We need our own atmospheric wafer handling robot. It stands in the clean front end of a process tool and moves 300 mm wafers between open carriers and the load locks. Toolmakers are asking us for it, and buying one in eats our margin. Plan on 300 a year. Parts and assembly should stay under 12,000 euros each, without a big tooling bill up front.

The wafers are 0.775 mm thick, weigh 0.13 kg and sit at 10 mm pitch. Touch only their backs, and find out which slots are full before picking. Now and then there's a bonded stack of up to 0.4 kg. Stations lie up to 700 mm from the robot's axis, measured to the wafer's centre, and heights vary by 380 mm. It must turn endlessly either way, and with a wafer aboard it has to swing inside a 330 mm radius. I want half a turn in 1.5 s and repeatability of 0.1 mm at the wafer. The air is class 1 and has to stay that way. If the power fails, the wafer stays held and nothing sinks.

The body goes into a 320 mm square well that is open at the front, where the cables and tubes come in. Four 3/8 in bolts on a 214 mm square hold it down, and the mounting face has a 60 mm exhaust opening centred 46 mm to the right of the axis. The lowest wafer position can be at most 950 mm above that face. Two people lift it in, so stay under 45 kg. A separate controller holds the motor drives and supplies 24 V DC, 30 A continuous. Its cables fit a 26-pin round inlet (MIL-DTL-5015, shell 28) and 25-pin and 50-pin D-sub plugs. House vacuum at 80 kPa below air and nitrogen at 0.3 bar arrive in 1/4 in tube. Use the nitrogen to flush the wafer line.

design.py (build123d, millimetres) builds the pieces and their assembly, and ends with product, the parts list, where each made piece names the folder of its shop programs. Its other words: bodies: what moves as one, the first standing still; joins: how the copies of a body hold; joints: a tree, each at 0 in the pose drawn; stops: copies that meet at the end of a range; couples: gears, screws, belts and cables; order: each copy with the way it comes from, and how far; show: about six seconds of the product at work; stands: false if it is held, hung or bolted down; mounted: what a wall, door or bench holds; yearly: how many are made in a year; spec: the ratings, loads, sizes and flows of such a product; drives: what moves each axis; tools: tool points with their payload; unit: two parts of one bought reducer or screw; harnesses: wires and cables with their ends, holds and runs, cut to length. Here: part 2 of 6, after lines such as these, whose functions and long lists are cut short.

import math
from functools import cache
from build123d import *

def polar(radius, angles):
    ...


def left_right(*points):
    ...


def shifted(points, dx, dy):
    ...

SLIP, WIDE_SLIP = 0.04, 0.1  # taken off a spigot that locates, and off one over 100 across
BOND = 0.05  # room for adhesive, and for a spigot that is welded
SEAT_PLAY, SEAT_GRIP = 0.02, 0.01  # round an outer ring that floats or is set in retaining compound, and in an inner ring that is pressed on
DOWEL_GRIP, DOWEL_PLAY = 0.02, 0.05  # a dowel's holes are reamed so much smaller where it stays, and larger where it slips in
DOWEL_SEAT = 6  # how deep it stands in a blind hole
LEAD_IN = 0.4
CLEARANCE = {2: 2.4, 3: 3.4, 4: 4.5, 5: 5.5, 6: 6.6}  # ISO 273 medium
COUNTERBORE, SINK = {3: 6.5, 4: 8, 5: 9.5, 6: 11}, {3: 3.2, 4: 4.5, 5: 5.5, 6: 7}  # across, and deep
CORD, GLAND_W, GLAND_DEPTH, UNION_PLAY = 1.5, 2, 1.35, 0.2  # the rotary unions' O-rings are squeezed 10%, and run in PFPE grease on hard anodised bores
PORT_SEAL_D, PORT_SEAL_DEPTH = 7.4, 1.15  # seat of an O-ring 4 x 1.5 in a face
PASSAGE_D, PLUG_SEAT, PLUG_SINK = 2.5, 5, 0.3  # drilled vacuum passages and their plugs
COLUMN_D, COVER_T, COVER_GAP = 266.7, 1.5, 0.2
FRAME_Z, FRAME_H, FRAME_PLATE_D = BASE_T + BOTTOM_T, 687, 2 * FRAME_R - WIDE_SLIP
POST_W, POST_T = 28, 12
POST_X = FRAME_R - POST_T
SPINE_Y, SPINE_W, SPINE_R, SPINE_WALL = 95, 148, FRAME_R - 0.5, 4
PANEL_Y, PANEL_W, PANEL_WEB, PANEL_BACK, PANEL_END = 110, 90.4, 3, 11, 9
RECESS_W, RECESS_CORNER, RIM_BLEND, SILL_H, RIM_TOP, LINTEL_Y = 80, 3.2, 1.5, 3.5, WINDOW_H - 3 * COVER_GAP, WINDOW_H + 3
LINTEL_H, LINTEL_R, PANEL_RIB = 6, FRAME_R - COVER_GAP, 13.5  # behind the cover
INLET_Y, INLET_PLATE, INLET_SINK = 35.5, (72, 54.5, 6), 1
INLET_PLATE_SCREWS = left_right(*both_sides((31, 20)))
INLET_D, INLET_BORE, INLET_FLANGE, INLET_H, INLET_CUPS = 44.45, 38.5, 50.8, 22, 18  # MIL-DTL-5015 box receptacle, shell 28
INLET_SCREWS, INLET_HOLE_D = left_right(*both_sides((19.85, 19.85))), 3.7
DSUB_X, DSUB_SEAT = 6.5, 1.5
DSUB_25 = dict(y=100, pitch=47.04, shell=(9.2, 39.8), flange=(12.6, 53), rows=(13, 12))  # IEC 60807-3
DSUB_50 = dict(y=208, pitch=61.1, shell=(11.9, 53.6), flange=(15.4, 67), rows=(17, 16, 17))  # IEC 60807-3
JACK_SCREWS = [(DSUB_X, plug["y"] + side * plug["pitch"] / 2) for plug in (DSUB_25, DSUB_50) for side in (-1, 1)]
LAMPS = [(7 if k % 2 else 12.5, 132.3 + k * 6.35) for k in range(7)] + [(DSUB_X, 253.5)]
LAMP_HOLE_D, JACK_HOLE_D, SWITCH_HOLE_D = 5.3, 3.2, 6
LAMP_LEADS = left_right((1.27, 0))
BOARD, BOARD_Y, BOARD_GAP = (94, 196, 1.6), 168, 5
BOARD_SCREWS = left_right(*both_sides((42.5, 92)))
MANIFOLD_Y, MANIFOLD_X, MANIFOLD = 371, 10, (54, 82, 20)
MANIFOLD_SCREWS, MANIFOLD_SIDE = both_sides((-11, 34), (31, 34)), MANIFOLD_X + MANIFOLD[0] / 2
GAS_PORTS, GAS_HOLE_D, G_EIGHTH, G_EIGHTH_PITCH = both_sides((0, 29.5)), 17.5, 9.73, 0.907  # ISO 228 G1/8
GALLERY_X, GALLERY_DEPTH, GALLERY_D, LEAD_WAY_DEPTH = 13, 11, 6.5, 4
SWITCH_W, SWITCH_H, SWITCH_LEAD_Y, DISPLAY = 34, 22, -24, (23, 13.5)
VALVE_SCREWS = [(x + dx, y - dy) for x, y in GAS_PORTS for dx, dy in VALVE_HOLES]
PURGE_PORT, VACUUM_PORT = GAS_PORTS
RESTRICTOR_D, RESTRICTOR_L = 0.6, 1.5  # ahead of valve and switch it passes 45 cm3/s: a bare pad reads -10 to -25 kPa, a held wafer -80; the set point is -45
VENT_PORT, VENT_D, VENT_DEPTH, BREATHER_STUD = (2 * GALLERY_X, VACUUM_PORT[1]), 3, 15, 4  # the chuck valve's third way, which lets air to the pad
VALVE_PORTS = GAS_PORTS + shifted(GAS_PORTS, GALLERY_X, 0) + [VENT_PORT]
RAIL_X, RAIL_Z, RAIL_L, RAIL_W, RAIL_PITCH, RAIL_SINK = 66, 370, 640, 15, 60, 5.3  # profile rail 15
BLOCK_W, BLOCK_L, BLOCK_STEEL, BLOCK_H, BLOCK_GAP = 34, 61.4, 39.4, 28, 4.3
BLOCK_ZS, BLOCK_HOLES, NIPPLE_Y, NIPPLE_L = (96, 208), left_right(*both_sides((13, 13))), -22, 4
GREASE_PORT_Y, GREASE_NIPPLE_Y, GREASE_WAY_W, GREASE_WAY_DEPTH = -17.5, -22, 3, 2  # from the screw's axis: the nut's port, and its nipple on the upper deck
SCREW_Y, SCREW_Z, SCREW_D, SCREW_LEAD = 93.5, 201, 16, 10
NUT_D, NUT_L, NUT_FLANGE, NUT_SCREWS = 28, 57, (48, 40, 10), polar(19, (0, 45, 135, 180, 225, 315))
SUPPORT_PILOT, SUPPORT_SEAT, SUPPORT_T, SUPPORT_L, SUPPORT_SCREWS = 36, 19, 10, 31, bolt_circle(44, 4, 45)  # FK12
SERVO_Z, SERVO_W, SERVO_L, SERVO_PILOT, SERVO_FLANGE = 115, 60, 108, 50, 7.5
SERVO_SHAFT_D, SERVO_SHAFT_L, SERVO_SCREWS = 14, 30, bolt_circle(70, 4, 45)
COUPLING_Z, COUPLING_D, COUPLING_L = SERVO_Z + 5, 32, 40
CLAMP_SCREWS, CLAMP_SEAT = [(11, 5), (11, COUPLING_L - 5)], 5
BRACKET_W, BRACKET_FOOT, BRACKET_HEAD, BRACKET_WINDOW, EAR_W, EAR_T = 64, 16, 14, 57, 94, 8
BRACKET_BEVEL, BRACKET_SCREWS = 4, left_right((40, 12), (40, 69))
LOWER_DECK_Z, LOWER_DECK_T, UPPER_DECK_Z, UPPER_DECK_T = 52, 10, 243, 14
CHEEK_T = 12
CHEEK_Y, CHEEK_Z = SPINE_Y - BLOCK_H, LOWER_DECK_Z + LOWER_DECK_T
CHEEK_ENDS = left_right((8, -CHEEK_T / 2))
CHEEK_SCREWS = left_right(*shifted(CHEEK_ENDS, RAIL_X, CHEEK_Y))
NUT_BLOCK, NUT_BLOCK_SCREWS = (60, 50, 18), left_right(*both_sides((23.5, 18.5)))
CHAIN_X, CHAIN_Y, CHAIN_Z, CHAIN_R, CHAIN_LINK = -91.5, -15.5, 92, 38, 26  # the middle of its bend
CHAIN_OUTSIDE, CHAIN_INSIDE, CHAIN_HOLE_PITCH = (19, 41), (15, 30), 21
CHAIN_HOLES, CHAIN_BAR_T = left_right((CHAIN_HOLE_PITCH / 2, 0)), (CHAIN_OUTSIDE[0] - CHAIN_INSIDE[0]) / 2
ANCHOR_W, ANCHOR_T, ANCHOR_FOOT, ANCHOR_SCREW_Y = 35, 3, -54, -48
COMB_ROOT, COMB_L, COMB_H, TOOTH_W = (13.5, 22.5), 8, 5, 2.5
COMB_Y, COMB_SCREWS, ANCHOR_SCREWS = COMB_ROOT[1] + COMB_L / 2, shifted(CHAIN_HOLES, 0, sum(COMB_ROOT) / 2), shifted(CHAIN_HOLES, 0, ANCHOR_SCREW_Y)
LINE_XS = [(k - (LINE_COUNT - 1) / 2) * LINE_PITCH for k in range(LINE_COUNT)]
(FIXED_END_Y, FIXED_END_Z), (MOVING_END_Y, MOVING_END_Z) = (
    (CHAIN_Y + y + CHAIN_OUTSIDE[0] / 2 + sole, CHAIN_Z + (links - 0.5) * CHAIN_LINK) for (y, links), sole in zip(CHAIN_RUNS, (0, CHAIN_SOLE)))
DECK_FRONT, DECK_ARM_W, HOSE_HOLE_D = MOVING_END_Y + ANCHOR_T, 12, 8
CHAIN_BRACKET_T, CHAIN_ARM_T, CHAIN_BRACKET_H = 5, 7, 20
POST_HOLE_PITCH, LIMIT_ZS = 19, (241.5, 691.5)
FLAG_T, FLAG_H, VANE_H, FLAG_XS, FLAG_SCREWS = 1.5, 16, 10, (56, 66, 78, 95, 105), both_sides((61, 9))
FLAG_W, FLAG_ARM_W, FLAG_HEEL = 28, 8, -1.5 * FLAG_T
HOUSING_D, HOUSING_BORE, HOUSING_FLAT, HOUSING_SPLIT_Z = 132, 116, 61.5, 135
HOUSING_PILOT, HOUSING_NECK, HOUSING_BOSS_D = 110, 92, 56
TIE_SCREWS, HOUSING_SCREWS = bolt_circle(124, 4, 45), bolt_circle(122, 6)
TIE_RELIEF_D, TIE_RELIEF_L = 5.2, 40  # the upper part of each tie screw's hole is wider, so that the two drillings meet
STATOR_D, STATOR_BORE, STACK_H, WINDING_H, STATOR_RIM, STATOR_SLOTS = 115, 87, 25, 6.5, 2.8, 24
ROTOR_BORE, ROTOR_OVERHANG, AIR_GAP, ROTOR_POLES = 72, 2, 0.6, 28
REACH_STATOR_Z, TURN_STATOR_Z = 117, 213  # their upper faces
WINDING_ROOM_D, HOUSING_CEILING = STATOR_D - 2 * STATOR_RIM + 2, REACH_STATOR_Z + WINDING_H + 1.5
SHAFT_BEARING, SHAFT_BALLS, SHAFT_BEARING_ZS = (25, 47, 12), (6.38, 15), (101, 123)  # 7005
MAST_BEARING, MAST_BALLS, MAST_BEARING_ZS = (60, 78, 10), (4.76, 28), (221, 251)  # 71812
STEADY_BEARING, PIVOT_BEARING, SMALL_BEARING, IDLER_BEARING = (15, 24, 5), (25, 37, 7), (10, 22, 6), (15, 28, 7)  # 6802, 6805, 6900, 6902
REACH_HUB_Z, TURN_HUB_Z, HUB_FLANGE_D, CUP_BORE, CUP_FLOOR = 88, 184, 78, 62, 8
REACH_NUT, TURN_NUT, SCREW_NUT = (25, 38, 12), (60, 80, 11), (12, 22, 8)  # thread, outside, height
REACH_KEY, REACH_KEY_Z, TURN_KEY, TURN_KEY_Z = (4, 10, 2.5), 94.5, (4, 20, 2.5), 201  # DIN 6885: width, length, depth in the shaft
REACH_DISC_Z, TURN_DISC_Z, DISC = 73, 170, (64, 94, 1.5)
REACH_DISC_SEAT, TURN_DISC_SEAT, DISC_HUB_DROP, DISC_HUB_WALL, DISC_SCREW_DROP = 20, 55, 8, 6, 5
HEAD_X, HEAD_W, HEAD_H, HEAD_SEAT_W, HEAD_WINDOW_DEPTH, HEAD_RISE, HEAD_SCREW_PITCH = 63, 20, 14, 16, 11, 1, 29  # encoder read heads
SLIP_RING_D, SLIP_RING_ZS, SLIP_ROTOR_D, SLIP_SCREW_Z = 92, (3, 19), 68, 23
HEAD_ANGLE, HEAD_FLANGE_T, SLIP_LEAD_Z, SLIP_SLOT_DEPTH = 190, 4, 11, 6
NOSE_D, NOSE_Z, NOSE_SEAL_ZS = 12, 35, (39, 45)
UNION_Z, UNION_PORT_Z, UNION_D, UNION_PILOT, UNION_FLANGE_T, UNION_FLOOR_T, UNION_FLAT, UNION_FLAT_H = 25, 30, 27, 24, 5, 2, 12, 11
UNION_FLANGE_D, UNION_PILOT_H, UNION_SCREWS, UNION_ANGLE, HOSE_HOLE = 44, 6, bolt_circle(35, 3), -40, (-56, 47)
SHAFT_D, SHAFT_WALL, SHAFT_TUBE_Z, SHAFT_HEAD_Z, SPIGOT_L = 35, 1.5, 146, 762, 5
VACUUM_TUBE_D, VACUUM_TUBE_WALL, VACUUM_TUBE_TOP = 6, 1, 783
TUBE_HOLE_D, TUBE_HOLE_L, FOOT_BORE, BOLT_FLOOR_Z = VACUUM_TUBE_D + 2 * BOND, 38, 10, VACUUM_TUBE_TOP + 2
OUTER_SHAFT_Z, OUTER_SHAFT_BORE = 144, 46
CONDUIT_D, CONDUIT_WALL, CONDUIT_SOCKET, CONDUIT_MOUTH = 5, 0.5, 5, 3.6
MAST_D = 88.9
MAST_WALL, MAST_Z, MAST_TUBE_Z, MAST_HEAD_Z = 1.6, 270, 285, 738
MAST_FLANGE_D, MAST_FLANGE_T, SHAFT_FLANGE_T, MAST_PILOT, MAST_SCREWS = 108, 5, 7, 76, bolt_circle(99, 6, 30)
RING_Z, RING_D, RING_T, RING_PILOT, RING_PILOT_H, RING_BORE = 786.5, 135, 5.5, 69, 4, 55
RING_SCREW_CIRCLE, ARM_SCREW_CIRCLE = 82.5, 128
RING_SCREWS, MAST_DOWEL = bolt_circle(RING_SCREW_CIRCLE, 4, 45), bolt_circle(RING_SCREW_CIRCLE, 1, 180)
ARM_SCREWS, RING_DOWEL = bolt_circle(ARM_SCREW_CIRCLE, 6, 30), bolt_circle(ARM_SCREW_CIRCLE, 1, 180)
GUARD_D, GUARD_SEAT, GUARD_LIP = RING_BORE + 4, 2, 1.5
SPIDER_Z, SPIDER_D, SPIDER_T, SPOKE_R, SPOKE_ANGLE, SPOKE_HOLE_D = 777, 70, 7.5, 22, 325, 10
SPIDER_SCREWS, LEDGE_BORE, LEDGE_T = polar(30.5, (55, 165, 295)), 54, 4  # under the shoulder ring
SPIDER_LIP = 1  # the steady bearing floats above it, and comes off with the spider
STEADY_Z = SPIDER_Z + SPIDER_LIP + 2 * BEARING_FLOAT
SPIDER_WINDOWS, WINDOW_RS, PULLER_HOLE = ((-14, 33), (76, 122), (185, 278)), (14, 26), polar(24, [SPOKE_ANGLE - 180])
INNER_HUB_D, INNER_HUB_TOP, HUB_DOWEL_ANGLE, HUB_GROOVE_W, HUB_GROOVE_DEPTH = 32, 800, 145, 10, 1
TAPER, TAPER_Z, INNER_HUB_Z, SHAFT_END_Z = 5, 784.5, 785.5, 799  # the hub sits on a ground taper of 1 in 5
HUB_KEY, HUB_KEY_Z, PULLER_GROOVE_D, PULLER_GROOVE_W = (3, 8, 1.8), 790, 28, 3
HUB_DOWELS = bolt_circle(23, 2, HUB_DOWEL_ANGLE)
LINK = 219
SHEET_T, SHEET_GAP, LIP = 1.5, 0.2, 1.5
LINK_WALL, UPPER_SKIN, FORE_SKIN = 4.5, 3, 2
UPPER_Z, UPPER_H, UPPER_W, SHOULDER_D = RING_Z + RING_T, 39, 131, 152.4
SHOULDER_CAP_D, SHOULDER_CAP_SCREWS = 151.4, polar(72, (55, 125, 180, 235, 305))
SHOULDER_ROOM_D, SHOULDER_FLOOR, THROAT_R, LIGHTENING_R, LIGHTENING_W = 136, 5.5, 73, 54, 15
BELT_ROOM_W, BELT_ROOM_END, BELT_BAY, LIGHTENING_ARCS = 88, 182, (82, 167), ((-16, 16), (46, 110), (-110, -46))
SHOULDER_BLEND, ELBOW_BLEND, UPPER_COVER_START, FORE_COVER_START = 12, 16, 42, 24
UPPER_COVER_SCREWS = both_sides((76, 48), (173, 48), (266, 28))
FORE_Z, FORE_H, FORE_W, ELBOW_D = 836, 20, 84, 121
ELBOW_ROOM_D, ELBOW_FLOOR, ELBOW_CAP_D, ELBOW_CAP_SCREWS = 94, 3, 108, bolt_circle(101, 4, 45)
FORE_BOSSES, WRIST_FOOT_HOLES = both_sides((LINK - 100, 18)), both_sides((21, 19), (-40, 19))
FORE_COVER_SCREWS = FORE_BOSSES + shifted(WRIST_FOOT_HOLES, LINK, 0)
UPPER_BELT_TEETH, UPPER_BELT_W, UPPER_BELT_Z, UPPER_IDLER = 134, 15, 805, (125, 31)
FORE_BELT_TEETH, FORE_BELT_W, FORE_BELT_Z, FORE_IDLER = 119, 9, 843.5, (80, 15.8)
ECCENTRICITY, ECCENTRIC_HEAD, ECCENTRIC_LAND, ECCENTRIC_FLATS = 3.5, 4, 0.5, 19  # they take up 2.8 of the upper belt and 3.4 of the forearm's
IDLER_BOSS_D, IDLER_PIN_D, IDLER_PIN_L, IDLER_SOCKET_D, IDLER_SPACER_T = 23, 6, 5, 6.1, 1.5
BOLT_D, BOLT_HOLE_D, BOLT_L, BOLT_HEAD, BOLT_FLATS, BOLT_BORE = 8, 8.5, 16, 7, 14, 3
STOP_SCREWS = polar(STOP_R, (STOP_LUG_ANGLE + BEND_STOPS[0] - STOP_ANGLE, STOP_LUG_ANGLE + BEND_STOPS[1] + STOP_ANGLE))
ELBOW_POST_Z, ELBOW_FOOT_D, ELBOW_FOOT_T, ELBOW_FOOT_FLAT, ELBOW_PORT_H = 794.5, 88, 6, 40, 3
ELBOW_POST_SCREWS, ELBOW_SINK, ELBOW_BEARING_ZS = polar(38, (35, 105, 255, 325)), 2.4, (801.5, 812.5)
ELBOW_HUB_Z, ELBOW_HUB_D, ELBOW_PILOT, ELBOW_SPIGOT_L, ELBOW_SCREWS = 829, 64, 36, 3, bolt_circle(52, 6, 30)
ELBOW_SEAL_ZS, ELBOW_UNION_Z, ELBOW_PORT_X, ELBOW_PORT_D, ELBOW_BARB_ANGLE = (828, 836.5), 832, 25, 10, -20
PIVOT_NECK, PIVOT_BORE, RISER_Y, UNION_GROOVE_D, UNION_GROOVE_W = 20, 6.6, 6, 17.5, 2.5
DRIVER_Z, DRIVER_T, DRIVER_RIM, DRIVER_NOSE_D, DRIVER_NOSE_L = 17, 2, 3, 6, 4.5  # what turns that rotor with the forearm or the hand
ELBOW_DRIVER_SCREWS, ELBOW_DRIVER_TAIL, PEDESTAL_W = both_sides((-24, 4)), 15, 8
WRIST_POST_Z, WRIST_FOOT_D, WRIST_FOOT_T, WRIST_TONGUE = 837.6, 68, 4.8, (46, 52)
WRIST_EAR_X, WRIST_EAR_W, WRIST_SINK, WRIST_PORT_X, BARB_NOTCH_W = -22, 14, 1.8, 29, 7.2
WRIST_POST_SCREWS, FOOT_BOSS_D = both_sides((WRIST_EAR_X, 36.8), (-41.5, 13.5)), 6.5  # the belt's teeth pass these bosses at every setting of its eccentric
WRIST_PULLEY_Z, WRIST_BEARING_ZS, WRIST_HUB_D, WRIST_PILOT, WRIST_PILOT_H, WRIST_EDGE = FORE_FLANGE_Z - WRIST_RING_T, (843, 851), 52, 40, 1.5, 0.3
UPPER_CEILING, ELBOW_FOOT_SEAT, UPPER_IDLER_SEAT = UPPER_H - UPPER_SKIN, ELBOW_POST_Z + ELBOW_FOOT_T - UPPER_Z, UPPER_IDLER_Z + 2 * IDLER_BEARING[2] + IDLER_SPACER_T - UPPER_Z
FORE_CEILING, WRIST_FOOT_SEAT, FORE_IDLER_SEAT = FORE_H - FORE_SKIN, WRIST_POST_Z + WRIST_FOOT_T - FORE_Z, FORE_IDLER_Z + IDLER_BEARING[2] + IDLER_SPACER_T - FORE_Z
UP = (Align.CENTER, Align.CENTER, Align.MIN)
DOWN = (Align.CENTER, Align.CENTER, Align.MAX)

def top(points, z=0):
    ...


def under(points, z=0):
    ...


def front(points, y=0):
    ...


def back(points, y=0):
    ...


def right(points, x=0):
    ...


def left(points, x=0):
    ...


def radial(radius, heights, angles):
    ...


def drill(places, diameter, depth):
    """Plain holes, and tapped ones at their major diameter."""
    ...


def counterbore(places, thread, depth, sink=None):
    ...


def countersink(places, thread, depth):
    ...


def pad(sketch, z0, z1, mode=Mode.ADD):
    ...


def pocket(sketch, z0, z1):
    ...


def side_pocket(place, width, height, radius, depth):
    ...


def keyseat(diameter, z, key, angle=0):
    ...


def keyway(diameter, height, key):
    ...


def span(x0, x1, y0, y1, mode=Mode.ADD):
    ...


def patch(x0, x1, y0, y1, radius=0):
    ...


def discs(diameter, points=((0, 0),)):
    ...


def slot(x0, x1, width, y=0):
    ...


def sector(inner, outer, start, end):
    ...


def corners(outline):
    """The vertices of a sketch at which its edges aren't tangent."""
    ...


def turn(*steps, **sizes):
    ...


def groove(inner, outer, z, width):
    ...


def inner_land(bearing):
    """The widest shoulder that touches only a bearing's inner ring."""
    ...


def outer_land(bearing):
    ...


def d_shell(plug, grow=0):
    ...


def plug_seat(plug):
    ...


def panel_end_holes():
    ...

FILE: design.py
def make_panel():
    half = PANEL_W / 2
    with BuildPart() as panel:
        pad(patch(-half, half, 0, FRAME_H), -PANEL_BACK, PANEL_RIB)
        for radius, start, height in ((COLUMN_D / 2, 0, RIM_TOP), (LINTEL_R, LINTEL_Y, LINTEL_H)):  # the rim stands flush in the cover's window; the lintel closes the gap above
            with BuildSketch(Plane.XZ.offset(-start)):
                span(-half, half, 0, COLUMN_D)
                with Locations((0, -PANEL_Y)):
                    Circle(radius, mode=Mode.INTERSECT)
            extrude(amount=height, dir=(0, 1, 0))
        pocket(patch(-RECESS_W / 2, RECESS_W / 2, SILL_H, LINTEL_Y, RECESS_CORNER), 0, PANEL_Y)
        crown = panel.faces().filter_by(GeomType.CYLINDER).sort_by(SortBy.AREA)[-1]
        fillet([e for e in crown.edges() if abs(e.center().X) < RECESS_W / 2 + 1 and e.center().Y > 1], RIM_BLEND)
        pocket(patch(-RECESS_W / 2, RECESS_W / 2, LINTEL_Y + LINTEL_H, FRAME_H - PANEL_END, 8.5), 0, PANEL_Y)
        pocket(patch(-half, half, PANEL_END, FRAME_H - PANEL_END), -PANEL_BACK, -PANEL_WEB)
        drill(*panel_end_holes())
        opening = INLET_FLANGE / 2 + 0.3
        pocket(patch(-opening, opening, INLET_Y - opening, INLET_Y + opening, 3.2), -PANEL_WEB, 0)
        for plug in (DSUB_25, DSUB_50):
            pocket(Pos(DSUB_X, plug["y"]) * d_shell(plug, 0.4), -PANEL_WEB, 0)
            pocket(plug_seat(plug), -PANEL_WEB, -DSUB_SEAT)
        drill(top(JACK_SCREWS), JACK_HOLE_D, PANEL_WEB)
        drill(top(LAMPS), LAMP_HOLE_D, PANEL_WEB)
        drill(top(shifted(INLET_PLATE_SCREWS, 0, INLET_Y) + shifted(MANIFOLD_SCREWS, 0, MANIFOLD_Y)), CLEARANCE[3], PANEL_WEB)
        drill(top(shifted(GAS_PORTS, 0, MANIFOLD_Y)), GAS_HOLE_D, PANEL_WEB)
        drill(top([(GALLERY_X, MANIFOLD_Y), (GALLERY_X, MANIFOLD_Y + SWITCH_LEAD_Y)]), SWITCH_HOLE_D, PANEL_WEB)
        drill(under(shifted(BOARD_SCREWS, 0, BOARD_Y), -PANEL_WEB), 3, 8)
    return panel.part


def make_inlet_plate():
    width, height, thickness = INLET_PLATE
    with BuildPart() as plate:
        Box(width, height, thickness, align=UP)
        pocket(discs(INLET_D + 0.55), 0, thickness)
        drill(under(INLET_PLATE_SCREWS), 3, thickness)
        counterbore(top(INLET_SCREWS, thickness), 3, thickness, INLET_SINK)
    return plate.part


def switch_lead_way():
    return slot(GALLERY_X - SWITCH_HOLE_D / 2, MANIFOLD_SIDE + SWITCH_HOLE_D, SWITCH_HOLE_D, SWITCH_LEAD_Y)


def vent_mouth():
    """In the manifold's right side, for the breather."""
    return right([(VENT_PORT[1], -VENT_DEPTH)], MANIFOLD_SIDE)


def make_manifold():
    """Its face on the panel lies at z = 0; the valves sit on the other."""
    width, height, thickness = MANIFOLD
    with BuildPart() as manifold:
        with Locations((MANIFOLD_X, 0)):
            Box(width, height, thickness, align=DOWN)
        drill(top(MANIFOLD_SCREWS), 3, 10)
        drill(top(GAS_PORTS), G_EIGHTH, 10)
        drill(top([PURGE_PORT]), PASSAGE_D, thickness)
        drill(top([VACUUM_PORT]), PASSAGE_D, thickness - PORT_SEAL_DEPTH - RESTRICTOR_L)
        drill(top([VACUUM_PORT]), RESTRICTOR_D, thickness)
        drill(under([VENT_PORT], -thickness), PASSAGE_D, thickness - VENT_DEPTH)
        drill(vent_mouth(), VENT_D, MANIFOLD_SIDE - VENT_PORT[0] + VENT_D / 2)
        drill(vent_mouth(), 5, BREATHER_STUD + 2.5)
        outlet = back([(GALLERY_X, -GALLERY_DEPTH)], height / 2)
        drill(outlet, GALLERY_D, height - 10)
        drill(outlet, G_EIGHTH, 10)
        drill(under(shifted(GAS_PORTS, GALLERY_X, 0), -thickness), PASSAGE_D, thickness - GALLERY_DEPTH)
        drill(top([(GALLERY_X, 0)]), 5, GALLERY_DEPTH)
        drill(under(VALVE_PORTS, -thickness), PORT_SEAL_D, PORT_SEAL_DEPTH)
        drill(under(VALVE_SCREWS, -thickness), 3, 7)
        pocket(switch_lead_way(), -LEAD_WAY_DEPTH, 0)
    return manifold.part


def make_interface_board():
    width, height, thickness = BOARD
    with BuildPart() as board:
        pad(patch(-width / 2, width / 2, -height / 2, height / 2, 2), 0, thickness)
        drill(under(BOARD_SCREWS), 3.2, thickness)
        drill(under([hole for x, y in LAMPS for hole in shifted(LAMP_LEADS, x, y - BOARD_Y)]), 0.9, thickness)
    return board.part


# ---- Lift
def make_motor_bracket():
    """Its origin lies on the screw's axis, at the motor's flange."""
    seat, face = SCREW_Z - SUPPORT_SEAT - SERVO_Z, SPINE_Y - SCREW_Y
    height = seat + BRACKET_HEAD
    with BuildPart() as bracket:
        with BuildSketch() as outline:
            Rectangle(BRACKET_W, SERVO_W)
            chamfer(outline.vertices().group_by(Axis.Y)[-1], BRACKET_BEVEL)
            span(-EAR_W / 2, EAR_W / 2, face - EAR_T, face)
        extrude(amount=height)
        side_pocket(front([(0, (BRACKET_FOOT + seat) / 2)], -SERVO_W / 2)[0], BRACKET_WINDOW, seat - BRACKET_FOOT, 6.5, SERVO_W)
        pocket(discs(SERVO_PILOT), 0, BRACKET_FOOT + 1)
        pocket(discs(SUPPORT_PILOT), seat, height)
        drill(under(SERVO_SCREWS), 5, 12)
        drill(top(SUPPORT_SCREWS, height), 4, BRACKET_HEAD)
        drill(front(BRACKET_SCREWS, face - EAR_T), CLEARANCE[5], EAR_T)
        drill(front(shifted(CLAMP_SCREWS[:1], 0, COUPLING_Z - SERVO_Z), -SERVO_W / 2), COUNTERBORE[3], SERVO_W / 2)  # for the key to the coupling
    return bracket.part


def grease_way():
    """In the nut block's top, from over the nut's port to under the deck's nipple"""
    return Rot(0, 0, 90) * slot(GREASE_NIPPLE_Y - GREASE_WAY_W / 2, GREASE_PORT_Y + GREASE_WAY_W / 2, GREASE_WAY_W)


def make_nut_block():
    thickness = NUT_BLOCK[2]
    with BuildPart() as block:
        Box(*NUT_BLOCK, align=UP)
        fillet(block.edges().filter_by(Axis.Z), 4)
        pocket(discs(NUT_D + 0.5), 0, thickness)
        drill(under(NUT_SCREWS + NUT_BLOCK_SCREWS), 5, thickness)
        drill(under([(0, GREASE_PORT_Y)]), PASSAGE_D, thickness)
        pocket(grease_way(), thickness - GREASE_WAY_DEPTH, thickness)
    return block.part


def cheek_end_holes():
    return under(CHEEK_ENDS) + top(CHEEK_ENDS, UPPER_DECK_Z - CHEEK_Z), 5, 15


def make_carriage_cheek():
    """Its origin lies on the face that the guide blocks bear on."""
    height = UPPER_DECK_Z - CHEEK_Z
    with BuildPart() as cheek:
        pad(patch(-BLOCK_W / 2, BLOCK_W / 2, -CHEEK_T, 0), 0, height)
        drill(front([hole for z in BLOCK_ZS for hole in shifted(BLOCK_HOLES, 0, z - CHEEK_Z)], -CHEEK_T), CLEARANCE[4], CHEEK_T)
        drill(*cheek_end_holes())
    return cheek.part


def deck_anchor_holes():
    return front(shifted(CHAIN_HOLES, CHAIN_X, MOVING_END_Z + ANCHOR_SCREW_Y - LOWER_DECK_Z), DECK_FRONT), 4, DECK_ARM_W


def make_lower_deck():
    half = RAIL_X + BLOCK_W / 2
    with BuildPart() as deck:
        with BuildSketch() as outline:
            Circle(HOUSING_D / 2 + 1.5)
            span(-half, half, DECK_FRONT, CHEEK_Y)
            span(CHAIN_X - CHAIN_INSIDE[1] / 2 - 2, 0, DECK_FRONT, DECK_FRONT + DECK_ARM_W)
            span(-BRACKET_W / 2 - 4, BRACKET_W / 2 + 4, HOUSING_FLAT, SPINE_Y, Mode.SUBTRACT)
            fillet(corners(outline), 2.6)
        extrude(amount=LOWER_DECK_T)
        turn(LOWER_DECK_T - 1, [(HOUSING_BORE - WIDE_SLIP, LOWER_DECK_T + 2)])
        pocket(discs(UNION_PILOT), 0, LOWER_DECK_T + 2)
        counterbore(under(TIE_SCREWS), 4, LOWER_DECK_T)
        counterbore(under(CHEEK_SCREWS), 5, LOWER_DECK_T)
        drill([Rot(0, 0, UNION_ANGLE) * hole for hole in under(UNION_SCREWS)], 3, LOWER_DECK_T + 2)
        drill(under([HOSE_HOLE]), HOSE_HOLE_D, LOWER_DECK_T)
        drill(*deck_anchor_holes())
    return deck.part


def nipple_hole():
    """The ball nut is greased from above"""
    return top([(0, SCREW_Y + GREASE_NIPPLE_Y)], UPPER_DECK_T), 4, UPPER_DECK_T


def make_upper_deck():
    half = RAIL_X + BLOCK_W / 2
    with BuildPart() as deck:
        with BuildSketch() as outline:
            Circle(HOUSING_D / 2 + 1)
            span(-half, half, DECK_FRONT, CHEEK_Y + 1)
            span(-NUT_BLOCK[0] / 2, NUT_BLOCK[0] / 2, 0, SCREW_Y + NUT_BLOCK[1] / 2)
            fillet(corners(outline), 4.5)
        extrude(amount=UPPER_DECK_T)
        pocket(discs(HOUSING_PILOT), 0, UPPER_DECK_T)
        drill(under([(0, SCREW_Y)]), NUT_D + 2, UPPER_DECK_T)
        counterbore(top(HOUSING_SCREWS, UPPER_DECK_T), 4, UPPER_DECK_T)
        counterbore(top(CHEEK_SCREWS + shifted(NUT_BLOCK_SCREWS, 0, SCREW_Y), UPPER_DECK_T), 5, UPPER_DECK_T)
        drill(top(FLAG_SCREWS, UPPER_DECK_T), 3, 9)
        drill(*nipple_hole())
    return deck.part


def chain_bracket_holes():
    """For the screws into the post, and for the anchor's."""
    return right(left_right((POST_HOLE_PITCH / 2, 0)), CHAIN_BRACKET_T), front(shifted(CHAIN_HOLES, POST_X + CHAIN_X, 0), FIXED_END_Y + ANCHOR_T)


def make_chain_bracket():
    """Its origin lies on the left post's inner face."""
    reach, face = POST_X + CHAIN_X + CHAIN_INSIDE[1] / 2, FIXED_END_Y + ANCHOR_T
    to_post, to_anchor = chain_bracket_holes()
    with BuildPart() as bracket:
        with BuildSketch() as outline:
            span(0, CHAIN_BRACKET_T, face, POST_W / 2)
            span(0, reach, face, face + CHAIN_ARM_T)
            fillet(outline.vertices().sort_by_distance((CHAIN_BRACKET_T, face + CHAIN_ARM_T, 0))[0], 6.5)
        extrude(amount=CHAIN_BRACKET_H / 2, both=True)
        countersink(to_post, 3, CHAIN_BRACKET_T)  # the chain's moving run passes these heads
        drill(to_anchor, 4, CHAIN_ARM_T)
    return bracket.part

def make_chain_anchor():
    """An end of the chain, and the comb beyond it, are screwed to its face, z = 0."""
    with BuildPart() as anchor:
        pad(patch(-ANCHOR_W / 2, ANCHOR_W / 2, ANCHOR_FOOT, COMB_ROOT[1]), -ANCHOR_T, 0)
        drill(top(CHAIN_HOLES + COMB_SCREWS), 3, ANCHOR_T)
        countersink(top(ANCHOR_SCREWS), 4, ANCHOR_T)
    return anchor.part


def make_cable_comb():
    """Each line is tied to a tooth, level with the chain's middle"""
    with BuildPart() as comb:
        with BuildSketch() as outline:
            span(-ANCHOR_W / 2, ANCHOR_W / 2, *COMB_ROOT)
            with Locations(*[(x, COMB_Y) for x in LINE_XS]):
                Rectangle(TOOTH_W, COMB_L)
            fillet(corners(outline), 1.1)
        extrude(amount=COMB_H)
        countersink(top(COMB_SCREWS, COMB_H), 3, COMB_H)
    return comb.part


def flag_foot():
    root, neck, fold, fold_end, _ = FLAG_XS
    with BuildSketch() as foot:
        span(root, neck, -FLAG_W / 2, FLAG_W / 2)
        span(root, fold_end, -FLAG_W / 2, FLAG_ARM_W - FLAG_W / 2)
        span(fold, fold_end, -FLAG_W / 2, FLAG_HEEL)
        with Locations(*FLAG_SCREWS):
            Circle(CLEARANCE[3] / 2, mode=Mode.SUBTRACT)
    return foot.sketch


def flag_web():
    _, _, fold, fold_end, tip = FLAG_XS
    with BuildSketch() as web:
        span(fold, fold_end, 2 * FLAG_T, FLAG_H)
        span(fold, tip, FLAG_H - VANE_H, FLAG_H)  # the vane that breaks the sensors' beams
    return web.sketch


def make_limit_flag():
    _, _, fold, fold_end, _ = FLAG_XS
    with BuildPart() as flag:
        pad(flag_foot(), 0, FLAG_T)
        extrude(Plane.YZ.offset(fold) * Pos(FLAG_HEEL, 2 * FLAG_T) * sector(FLAG_T, 2 * FLAG_T, 270, 360), amount=fold_end - fold, dir=(1, 0, 0))
        extrude(Plane.XZ * flag_web(), amount=FLAG_T / 2, both=True)
    return flag.part


# ---- Rotary drive
def access_holes():
    """Under the read head: for the bush round the slip ring's lead, and for the key to its set screw."""
    return radial(HOUSING_D / 2, [SLIP_LEAD_Z, SLIP_SCREW_Z], [HEAD_ANGLE])


def torque_screw():
    """Its tip stands in a slot of the slip ring's stator, which rides on its own bearings"""
    return front([(0, SLIP_LEAD_Z)], -HOUSING_D / 2), 4, (HOUSING_D - HOUSING_BORE) / 2 + 1


def housing_openings(zero, height, disc_z, stator_z):
    """The flat that clears the lift motor, the read head's seat, and the window for the head and, over it, the motor's leads."""
    pocket(patch(-HOUSING_D, HOUSING_D, HOUSING_FLAT, HOUSING_D), 0, height)
    side, middle = Rot(0, 0, HEAD_ANGLE), disc_z + HEAD_RISE - zero
    low, high = middle - HEAD_H / 2 - 0.5, stator_z - STACK_H - zero
    pocket(side * patch(HEAD_X, HOUSING_D, -HOUSING_D, HOUSING_D), middle - HEAD_SEAT_W / 2, middle + HEAD_SEAT_W / 2)
    side_pocket(side * right([(0, (low + high) / 2)], HOUSING_D / 2)[0], high - low, HEAD_W + 1, 3.2, HEAD_WINDOW_DEPTH)
    drill([side * hole for hole in right(left_right((HEAD_SCREW_PITCH / 2, middle)), HEAD_X)], 3, 7.5)


def make_lower_housing():
    low, high = SHAFT_BEARING_ZS
    _, outside, width = SHAFT_BEARING
    with BuildPart() as housing:
        turn(CHEEK_Z, [(HOUSING_D, HOUSING_SPLIT_Z), (HOUSING_BORE - WIDE_SLIP, HOUSING_SPLIT_Z + 3)],
             [(HOUSING_BORE, REACH_STATOR_Z - STACK_H - 2), (STATOR_D + BOND, REACH_STATOR_Z), (outside + 4, HOUSING_SPLIT_Z), (WINDING_ROOM_D, HOUSING_SPLIT_Z + 3)], CHEEK_Z)
        pocket(discs(WINDING_ROOM_D), 0, HOUSING_CEILING - CHEEK_Z)
        turn(low, [(HOUSING_BOSS_D, HOUSING_SPLIT_Z)], [(outside + SEAT_PLAY, low + width), (outer_land(SHAFT_BEARING), high), (outside + SEAT_PLAY, HOUSING_SPLIT_Z)], CHEEK_Z)
        height = HOUSING_SPLIT_Z - CHEEK_Z
        housing_openings(CHEEK_Z, height, REACH_DISC_Z, REACH_STATOR_Z)
        drill(under(TIE_SCREWS), CLEARANCE[4], height)
        drill(top(TIE_SCREWS, height), TIE_RELIEF_D, TIE_RELIEF_L)
    return housing.part


def make_upper_housing():
    low, high = MAST_BEARING_ZS
    _, outside, width = MAST_BEARING
    with BuildPart() as housing:
        turn(HOUSING_SPLIT_Z, [(HOUSING_D, UPPER_DECK_Z), (HOUSING_PILOT - WIDE_SLIP, UPPER_DECK_Z + 5), (HOUSING_NECK, high + width)],
             [(HOUSING_BORE, TURN_STATOR_Z - STACK_H - 2), (STATOR_D + BOND, TURN_STATOR_Z), (WINDING_ROOM_D, low),
              (outside + SEAT_PLAY, low + width), (outer_land(MAST_BEARING), high), (outside + SEAT_PLAY, high + width)], HOUSING_SPLIT_Z)
        height = UPPER_DECK_Z - HOUSING_SPLIT_Z
        housing_openings(HOUSING_SPLIT_Z, height, TURN_DISC_Z, TURN_STATOR_Z)
        drill(access_holes(), PIVOT_BORE, HEAD_WINDOW_DEPTH)
        drill(*torque_screw())
        drill(under(TIE_SCREWS) + top(HOUSING_SCREWS, height), 4, 15)
    return housing.part


def conduit_groove():
    """Its width, and how far it reaches from the outer shaft's axis."""
    return CONDUIT_D + BOND, SPOKE_R + (CONDUIT_D + BOND) / 2


def make_outer_shaft():
    bore, _, width = MAST_BEARING
    nut_z, flange_z = TURN_HUB_Z - TURN_NUT[2], MAST_Z - SHAFT_FLANGE_T
    with BuildPart() as shaft:
        turn(OUTER_SHAFT_Z, [(TURN_DISC_SEAT - SLIP, nut_z), (bore, MAST_BEARING_ZS[1] + width), (inner_land(MAST_BEARING), flange_z), (MAST_FLANGE_D, MAST_Z), (MAST_PILOT - SLIP, MAST_Z + 3)],
             [(OUTER_SHAFT_BORE, MAST_Z), (MAST_PILOT - 12, MAST_Z + 3)], OUTER_SHAFT_Z)
        keyseat(bore, TURN_KEY_Z - OUTER_SHAFT_Z, TURN_KEY)
        breadth, reach = conduit_groove()
        pocket(Rot(0, 0, SPOKE_ANGLE) * patch(0, reach, -breadth / 2, breadth / 2), 0, MAST_Z - OUTER_SHAFT_Z)
        drill(top(MAST_SCREWS, MAST_Z - OUTER_SHAFT_Z), 4, SHAFT_FLANGE_T)
    return shaft.part


def make_turn_rotor_hub():
    bore, height = MAST_BEARING[0] + SLIP, MAST_BEARING_ZS[0] - TURN_HUB_Z
    with BuildPart() as hub:
        turn(0, [(HUB_FLANGE_D, 2), (ROTOR_BORE - BOND, height - 2), (inner_land(MAST_BEARING), height)], [(bore, height)])
        keyway(MAST_BEARING[0], height, TURN_KEY)
    return hub.part


def make_reach_rotor_hub():
    """A cup: the lower housing's bearing boss reaches down into it."""
    bore, height, rim = SHAFT_BEARING[0] + SLIP, SHAFT_BEARING_ZS[0] - REACH_HUB_Z, REACH_STATOR_Z + ROTOR_OVERHANG - REACH_HUB_Z
    with BuildPart() as hub:
        turn(0, [(HUB_FLANGE_D, 2), (ROTOR_BORE - BOND, rim)], [(CUP_BORE, rim)])
        turn(0, [(CUP_BORE + 5, CUP_FLOOR), (inner_land(SHAFT_BEARING), height)], [(bore, height)])
        keyway(SHAFT_BEARING[0], height, REACH_KEY)
    return hub.part


def disc_hub_screw(seat):
    return radial(seat / 2 + DISC_HUB_WALL, [-DISC_SCREW_DROP], [0]), 3, DISC_HUB_WALL + 1


def disc_hub(seat):
    """The disc lies on z = 0."""
    with BuildPart() as hub:
        turn(-DISC_HUB_DROP, [(seat + 2 * DISC_HUB_WALL, -2), (DISC[0] + 10, 0), (DISC[0] - BOND, 3)], [(seat, 3)])
        drill(*disc_hub_screw(seat))
    return hub.part


def make_reach_disc_hub():
    return disc_hub(REACH_DISC_SEAT)


def make_turn_disc_hub():
    return disc_hub(TURN_DISC_SEAT)


def glands(bore, heights, zero):
    for z in heights:
        groove(bore - 2 * GLAND_DEPTH, bore + 1, z - zero, GLAND_W)


def make_inner_shaft_foot():
    bore, _, width = SHAFT_BEARING
    shoulder = SHAFT_BEARING_ZS[1] + width
    with BuildPart() as foot:
        turn(NOSE_Z, [(NOSE_D - UNION_PLAY, REACH_DISC_Z - DISC_HUB_DROP), (REACH_DISC_SEAT - SLIP, REACH_HUB_Z - REACH_NUT[2]), (bore, shoulder), (inner_land(SHAFT_BEARING), shoulder + 3),
                      (SHAFT_D, SHAFT_TUBE_Z), (SHAFT_D - 2 * SHAFT_WALL - BOND, SHAFT_TUBE_Z + SPIGOT_L)], [(TUBE_HOLE_D, NOSE_Z + TUBE_HOLE_L), (FOOT_BORE, SHAFT_TUBE_Z + SPIGOT_L)], NOSE_Z)
        glands(NOSE_D, NOSE_SEAL_ZS, NOSE_Z)
        keyseat(bore, REACH_KEY_Z - NOSE_Z, REACH_KEY)
    return foot.part


def tube(diameter, wall, length):
    with BuildPart() as length_of_tube:
        with BuildSketch():
            Circle(diameter / 2)
            Circle(diameter / 2 - wall, mode=Mode.SUBTRACT)
        extrude(amount=length)
    return length_of_tube.part


def bearing_spacer(bearing, heights):
    """Between the inner rings of a pair; it is ground to the length that gives their preload."""
    bore, _, width = bearing
    return tube(inner_land(bearing), (inner_land(bearing) - bore) / 2 - BOND, heights[1] - heights[0] - width)


def make_shaft_spacer():
    return bearing_spacer(SHAFT_BEARING, SHAFT_BEARING_ZS)


def make_mast_spacer():
    return bearing_spacer(MAST_BEARING, MAST_BEARING_ZS)


def make_inner_shaft_tube():
    return tube(SHAFT_D, SHAFT_WALL, SHAFT_HEAD_Z - SHAFT_TUBE_Z)


def make_vacuum_tube():
    return tube(VACUUM_TUBE_D, VACUUM_TUBE_WALL, VACUUM_TUBE_TOP - NOSE_Z)


def make_wire_conduit():
    """It turns with the mast, and keeps the wrist's wires off the inner shaft"""
    return tube(CONDUIT_D, CONDUIT_WALL, SPIDER_Z + CONDUIT_SOCKET - 1 - OUTER_SHAFT_Z)


def make_conduit_bush():
    """Bonded into the spider, it takes the conduit's upper end and covers its edge"""
    with BuildPart() as bush:
        turn(0, [(SPOKE_HOLE_D - BOND, SPIDER_T)], [(CONDUIT_D + 2 * BOND, CONDUIT_SOCKET), (CONDUIT_MOUTH, SPIDER_T)])
    return bush.part


def taper_d(z):
    return round(STEADY_BEARING[0] + SEAT_GRIP - (z - TAPER_Z) / TAPER, 3)


def taper(z0, z1, zero, mode=Mode.ADD):
    with Locations((0, 0, z0 - zero)):
        Cone(taper_d(z0) / 2, taper_d(z1) / 2, z1 - z0, align=UP, mode=mode)


def make_inner_shaft_head():
    start, end = SHAFT_HEAD_Z - SPIGOT_L, top([(0, 0)], SHAFT_END_Z - SHAFT_HEAD_Z)
    with BuildPart() as head:
        turn(start, [(SHAFT_D - 2 * SHAFT_WALL - BOND, SHAFT_HEAD_Z), (SHAFT_D, SHAFT_HEAD_Z + 10), (inner_land(STEADY_BEARING), STEADY_Z)], zero=SHAFT_HEAD_Z)
        pad(discs(taper_d(TAPER_Z)), STEADY_Z - SHAFT_HEAD_Z, TAPER_Z - SHAFT_HEAD_Z)
        taper(TAPER_Z, SHAFT_END_Z, SHAFT_HEAD_Z)
        keyseat(taper_d(HUB_KEY_Z), HUB_KEY_Z - SHAFT_HEAD_Z, HUB_KEY)
        drill(end, TUBE_HOLE_D, SHAFT_END_Z - start)
        drill(end, BOLT_D, SHAFT_END_Z - BOLT_FLOOR_Z)
    return head.part


def hub_groove():
    return Rot(0, 0, HUB_DOWEL_ANGLE - 90) * slot(-HUB_GROOVE_W / 2, INNER_HUB_D / 2 + HUB_GROOVE_W, HUB_GROOVE_W)


def make_inner_hub():
    """The hollow bolt draws it onto the taper, clear of the steady bearing; a puller takes it off by the groove in its side"""
    height = INNER_HUB_TOP - INNER_HUB_Z
    with BuildPart() as hub:
        turn(0, [(INNER_HUB_D - SLIP, height)])
        groove(PULLER_GROOVE_D, INNER_HUB_D + 1, height / 2, PULLER_GROOVE_W)
        taper(INNER_HUB_Z, INNER_HUB_TOP, INNER_HUB_Z, Mode.SUBTRACT)
        keyway(taper_d(HUB_KEY_Z), height, HUB_KEY)
        drill(top(HUB_DOWELS, height), 4 - DOWEL_GRIP, DOWEL_SEAT + 1)
        pocket(hub_groove(), height - HUB_GROOVE_DEPTH, height)
    return hub.part


def foot_union_port():
    return left([(0, UNION_PORT_Z - LOWER_DECK_Z)], -UNION_FLAT), 5, UNION_FLAT - NOSE_D / 2 + 1


def make_foot_union():
    """It centres itself on the shaft's nose before its screws are tightened. Its flange's upper face lies on z = 0."""
    floor = UNION_Z - LOWER_DECK_Z
    with BuildPart() as body:
        turn(floor, [(UNION_D, -UNION_FLANGE_T), (UNION_FLANGE_D, 0), (UNION_PILOT - 3 * WIDE_SLIP, UNION_PILOT_H)], [(0, floor + UNION_FLOOR_T), (NOSE_D, UNION_PILOT_H)])
        pocket(patch(-UNION_PILOT, -UNION_FLAT, -UNION_PILOT, UNION_PILOT), floor, floor + UNION_FLAT_H)
        drill(*foot_union_port())
        drill(top(UNION_SCREWS), CLEARANCE[3], UNION_FLANGE_T)
    return body.part


def make_mast_foot():
    neck = MAST_TUBE_Z - MAST_Z
    with BuildPart() as foot:
        turn(0, [(MAST_FLANGE_D, MAST_FLANGE_T), (MAST_D, neck), (MAST_D - 2 * MAST_WALL - BOND, neck + SPIGOT_L)], [(MAST_PILOT, neck + SPIGOT_L)])
        drill(under(MAST_SCREWS), CLEARANCE[4], MAST_FLANGE_T)
    return foot.part


def make_mast_tube():
    return tube(MAST_D, MAST_WALL, MAST_HEAD_Z - MAST_TUBE_Z)


def make_mast_head():
    """Its skirt reaches down to a weld that is ground flush."""
    with BuildPart() as head:
        turn(MAST_HEAD_Z - SPIGOT_L, [(MAST_D - 2 * MAST_WALL - BOND, MAST_HEAD_Z), (MAST_D, RING_Z)], [(MAST_D - 6, SPIDER_Z - LEDGE_T), (LEDGE_BORE, SPIDER_Z), (SPIDER_D, RING_Z)], MAST_HEAD_Z)
        drill(top(SPIDER_SCREWS, SPIDER_Z - MAST_HEAD_Z), 3, LEDGE_T)
        drill(top(RING_SCREWS, RING_Z - MAST_HEAD_Z), 3, 10)
        drill(top(MAST_DOWEL, RING_Z - MAST_HEAD_Z), 3 - DOWEL_GRIP, DOWEL_SEAT + 1)
    return head.part


def spider_windows():
    with BuildSketch() as windows:
        for angles in SPIDER_WINDOWS:
            add(sector(*WINDOW_RS, *angles))
        fillet([v for v in windows.vertices() if math.hypot(v.X, v.Y) < SPOKE_R], 7)
        fillet(corners(windows), 1.6)
    return windows.sketch


def make_spider():
    """Three spokes carry the inner shaft's steady bearing; the wrist's wires pass through one."""
    with BuildPart() as spider:
        turn(0, [(SPIDER_D - SLIP, SPIDER_T)], [(outer_land(STEADY_BEARING), SPIDER_LIP), (STEADY_BEARING[1] + SEAT_PLAY, SPIDER_T)])
        countersink(top(SPIDER_SCREWS, SPIDER_T), 3, SPIDER_T)
        pocket(spider_windows(), 0, SPIDER_T)
        drill(under(polar(SPOKE_R, [SPOKE_ANGLE])), SPOKE_HOLE_D, SPIDER_T)
        drill(under(PULLER_HOLE), 4, SPIDER_T)
    return spider.part


def clocking_slot():
    """For the dowel that clocks the shoulder ring on the mast."""
    return slot(-RING_SCREW_CIRCLE / 2 - 2, 2 - RING_SCREW_CIRCLE / 2, 3 + DOWEL_PLAY)


def make_shoulder_ring():
    with BuildPart() as ring:
        turn(SPIDER_Z + SPIDER_T + 0.2 - RING_Z, [(SPIDER_D - SLIP, 0), (RING_D, RING_T), (RING_PILOT - SLIP, RING_T + RING_PILOT_H)], [(RING_BORE, GUARD_SEAT), (GUARD_D, RING_T + RING_PILOT_H)])
        counterbore(top(RING_SCREWS, RING_T), 3, RING_T)
        drill(under(ARM_SCREWS), 3, RING_T)
        drill(under(RING_DOWEL), 3 - DOWEL_GRIP, RING_T)
        pocket(clocking_slot(), 0, RING_T)
    return ring.part


def make_wire_guard():
    """Bonded into the shoulder ring; the mast's wires bend over its lip"""
    rim = RING_T + RING_PILOT_H
    with BuildPart() as guard:
        turn(GUARD_SEAT + 0.5, [(GUARD_D - 2 * BOND, rim), (RING_PILOT - 1, rim + GUARD_LIP)], [(RING_BORE - 1, rim + GUARD_LIP)], edge=0.6)
    return guard.part


# ---- Arm
def link_outline(hub, width, blend):
    with BuildSketch() as outline:
        Circle(hub / 2)
        add(slot(-width / 2, LINK + width / 2, width))
        fillet(corners(outline), blend)
    return outline.sketch


def link_cover_outline(width, clear, start, inset):
    """From an arc of radius clear round the link's own pivot to its far end."""
    half = width / 2 - inset
    with BuildSketch() as outline:
        add(slot(-half, LINK + half, 2 * half))
        Circle(clear + inset, mode=Mode.SUBTRACT)
        span(-width, start + inset, -width, width, Mode.SUBTRACT)
        fillet(corners(outline), 3.2)
    return outline.sketch


def upper_cover_outline(inset):
    return link_cover_outline(UPPER_W, RING_D / 2, UPPER_COVER_START, inset)


def fore_cover_outline(inset):
    return link_cover_outline(FORE_W, ELBOW_HUB_D / 2 + 1, FORE_COVER_START, inset)


def idler_pin(place, diameter=IDLER_PIN_D):
    return discs(diameter, shifted([place], ECCENTRICITY, 0))


def idler_boss(place, seat, ceiling, depth):
    """The eccentric turns on its pin."""
    pad(idler_pin(place, IDLER_BOSS_D), seat, ceiling)
    pad(idler_pin(place), seat - IDLER_PIN_L, seat)
    drill(under(shifted([place], ECCENTRICITY, 0), seat - IDLER_PIN_L), 3, depth)


def upper_belt_room():
    """It opens downward, and breaks through to the shoulder pulley's room at the throat"""
    half = UPPER_W / 2 - LINK_WALL
    with BuildSketch() as room:
        span(0, BELT_ROOM_END, -BELT_ROOM_W / 2, BELT_ROOM_W / 2)
        span(*BELT_BAY, -half, half)  # wider between the cover's screws
        Circle(THROAT_R + 4, mode=Mode.SUBTRACT)
        SlotArc(Edge.make_circle(THROAT_R + 4, Plane.XY, -35, 35), 13)
        add(slot(LINK / 2, LINK + (ELBOW_HUB_D + 1) / 2, ELBOW_HUB_D + 1))
        fillet([v for v in corners(room) if abs(v.Y) > half - 1 or v.X > BELT_ROOM_END - 1 and abs(v.Y) > BELT_ROOM_W / 2 - 1], 6.5)
        fillet(corners(room), 3)
    return room.sketch


def shoulder_room():
    """It opens upward, under the cap"""
    with BuildSketch() as room:
        Circle(SHOULDER_ROOM_D / 2)
        SlotArc(Edge.make_circle(THROAT_R - 10, Plane.XY, -42, 42), 20)
    return room.sketch


def make_upper_arm():
    with BuildPart() as arm:
        extrude(link_outline(SHOULDER_D, UPPER_W, SHOULDER_BLEND), amount=UPPER_H)
        rims = arm.edges().group_by(Axis.Z)
        chamfer(rims[0] + rims[-1], LEAD_IN)
        pocket(upper_cover_outline(LIP), 0, SHEET_T)
        pocket(upper_belt_room(), 0, UPPER_CEILING)
        pocket(discs(ELBOW_FOOT_D, [(LINK, 0)]), 0, ELBOW_FOOT_SEAT)
        pocket(discs(ELBOW_HUB_D + 1, [(LINK, 0)]), 0, UPPER_H)
        with BuildSketch():  # lightening
            for angles in LIGHTENING_ARCS:
                SlotArc(Edge.make_circle(LIGHTENING_R, Plane((LINK, 0, 0)), *angles), LIGHTENING_W)
        extrude(amount=UPPER_CEILING, mode=Mode.SUBTRACT)
        pocket(shoulder_room(), SHOULDER_FLOOR, UPPER_H)
        pocket(discs(RING_PILOT), 0, SHOULDER_FLOOR)
        drill(under(ARM_SCREWS), CLEARANCE[3], SHOULDER_FLOOR)
        drill(under(RING_DOWEL), 3 + DOWEL_PLAY, SHOULDER_FLOOR)
        drill(under(STOP_SCREWS), 4, SHOULDER_FLOOR)
        drill(top(SHOULDER_CAP_SCREWS, UPPER_H) + under(UPPER_COVER_SCREWS, SHEET_T), 2, 6)
        drill(under(shifted(ELBOW_POST_SCREWS, LINK, 0), ELBOW_FOOT_SEAT), 4, 13)
        idler_boss(UPPER_IDLER, UPPER_IDLER_SEAT, UPPER_CEILING, 9)
    return arm.part


def fore_belt_room(end_width):
    """It opens downward, and breaks through to the fixed pulley's room; end_width is its width round the wrist"""
    half = FORE_W / 2 - LINK_WALL
    with BuildSketch() as room:
        add(patch(ELBOW_HUB_D / 2 + 6, LINK - WRIST_FOOT_D / 2, -half, half, 5.5))
        add(slot(LINK / 2, LINK + end_width / 2, end_width))
    return room.sketch


def wrist_ear_seat():
    ear = LINK + WRIST_EAR_X
    return patch(ear - WRIST_EAR_W / 2, ear + WRIST_EAR_W / 2, LIP - FORE_W / 2, FORE_W / 2 - LIP, 2.1)


def fore_cover_bosses():
    """Narrow, so that the belt passes them"""
    with BuildSketch() as bosses:
        with Locations(*FORE_BOSSES):
            SlotOverall(10, 4.4)
    return bosses.sketch


def wrist_foot_bosses():
    return discs(FOOT_BOSS_D, [(LINK + x, y) for x, y in WRIST_POST_SCREWS if x != WRIST_EAR_X])


def driver_pedestal():
    x, y = ELBOW_DRIVER_SCREWS[-1]
    return patch(x - PEDESTAL_W / 2, x + PEDESTAL_W / 2, -y - DRIVER_RIM, y + DRIVER_RIM, DRIVER_RIM)


def driver_holes(screws, angle=0):
    drill([Rot(0, 0, angle) * hole for hole in top(screws, DRIVER_Z)], 2, 4.3)


def make_forearm():
    with BuildPart() as arm:
        extrude(link_outline(ELBOW_D, FORE_W, ELBOW_BLEND), amount=FORE_H)
        rims = arm.edges().group_by(Axis.Z)
        chamfer(rims[0] + rims[-1], LEAD_IN)
        pocket(fore_cover_outline(LIP), 0, SHEET_T)
        pocket(fore_belt_room(FORE_W - 2 * LINK_WALL), 0, WRIST_FOOT_SEAT)
        pocket(wrist_ear_seat(), 0, WRIST_FOOT_SEAT)
        pocket(fore_belt_room(WRIST_FOOT_D), 0, FORE_CEILING)
        pocket(discs(WRIST_HUB_D + 1, [(LINK, 0)]), 0, FORE_H)
        pad(wrist_foot_bosses(), WRIST_FOOT_SEAT, FORE_CEILING)
        pad(fore_cover_bosses(), SHEET_T, FORE_CEILING)
        pocket(discs(ELBOW_ROOM_D), ELBOW_FLOOR, FORE_H)  # for the fixed pulley, from above
        pad(driver_pedestal(), ELBOW_FLOOR, DRIVER_Z)
        driver_holes(ELBOW_DRIVER_SCREWS)
        pocket(discs(ELBOW_PILOT), 0, ELBOW_FLOOR)
        drill(under([(ELBOW_PORT_X, 0)]), ELBOW_PORT_D, ELBOW_FLOOR)
        drill(under(ELBOW_SCREWS), CLEARANCE[4], ELBOW_FLOOR)
        drill(top(ELBOW_CAP_SCREWS, FORE_H) + under(FORE_BOSSES, SHEET_T), 2, 6)
        drill(under(shifted(WRIST_POST_SCREWS, LINK, 0), WRIST_FOOT_SEAT), 3, 8)
        idler_boss(FORE_IDLER, FORE_IDLER_SEAT, FORE_CEILING, 7)
    return arm.part


def sheet_cover(outline, screws):
    with BuildPart() as cover:
        extrude(outline, amount=SHEET_T)
        countersink(screws, 2, SHEET_T)
    return cover.part


def make_upper_arm_cover():
    return sheet_cover(upper_cover_outline(LIP + SHEET_GAP), under(UPPER_COVER_SCREWS))


def make_forearm_cover():
    return sheet_cover(fore_cover_outline(LIP + SHEET_GAP), under(FORE_COVER_SCREWS))


def make_shoulder_cap():
    return sheet_cover(discs(SHOULDER_CAP_D), top(SHOULDER_CAP_SCREWS, SHEET_T))

def make_elbow_cap():
    return sheet_cover(discs(ELBOW_CAP_D), top(ELBOW_CAP_SCREWS, SHEET_T))
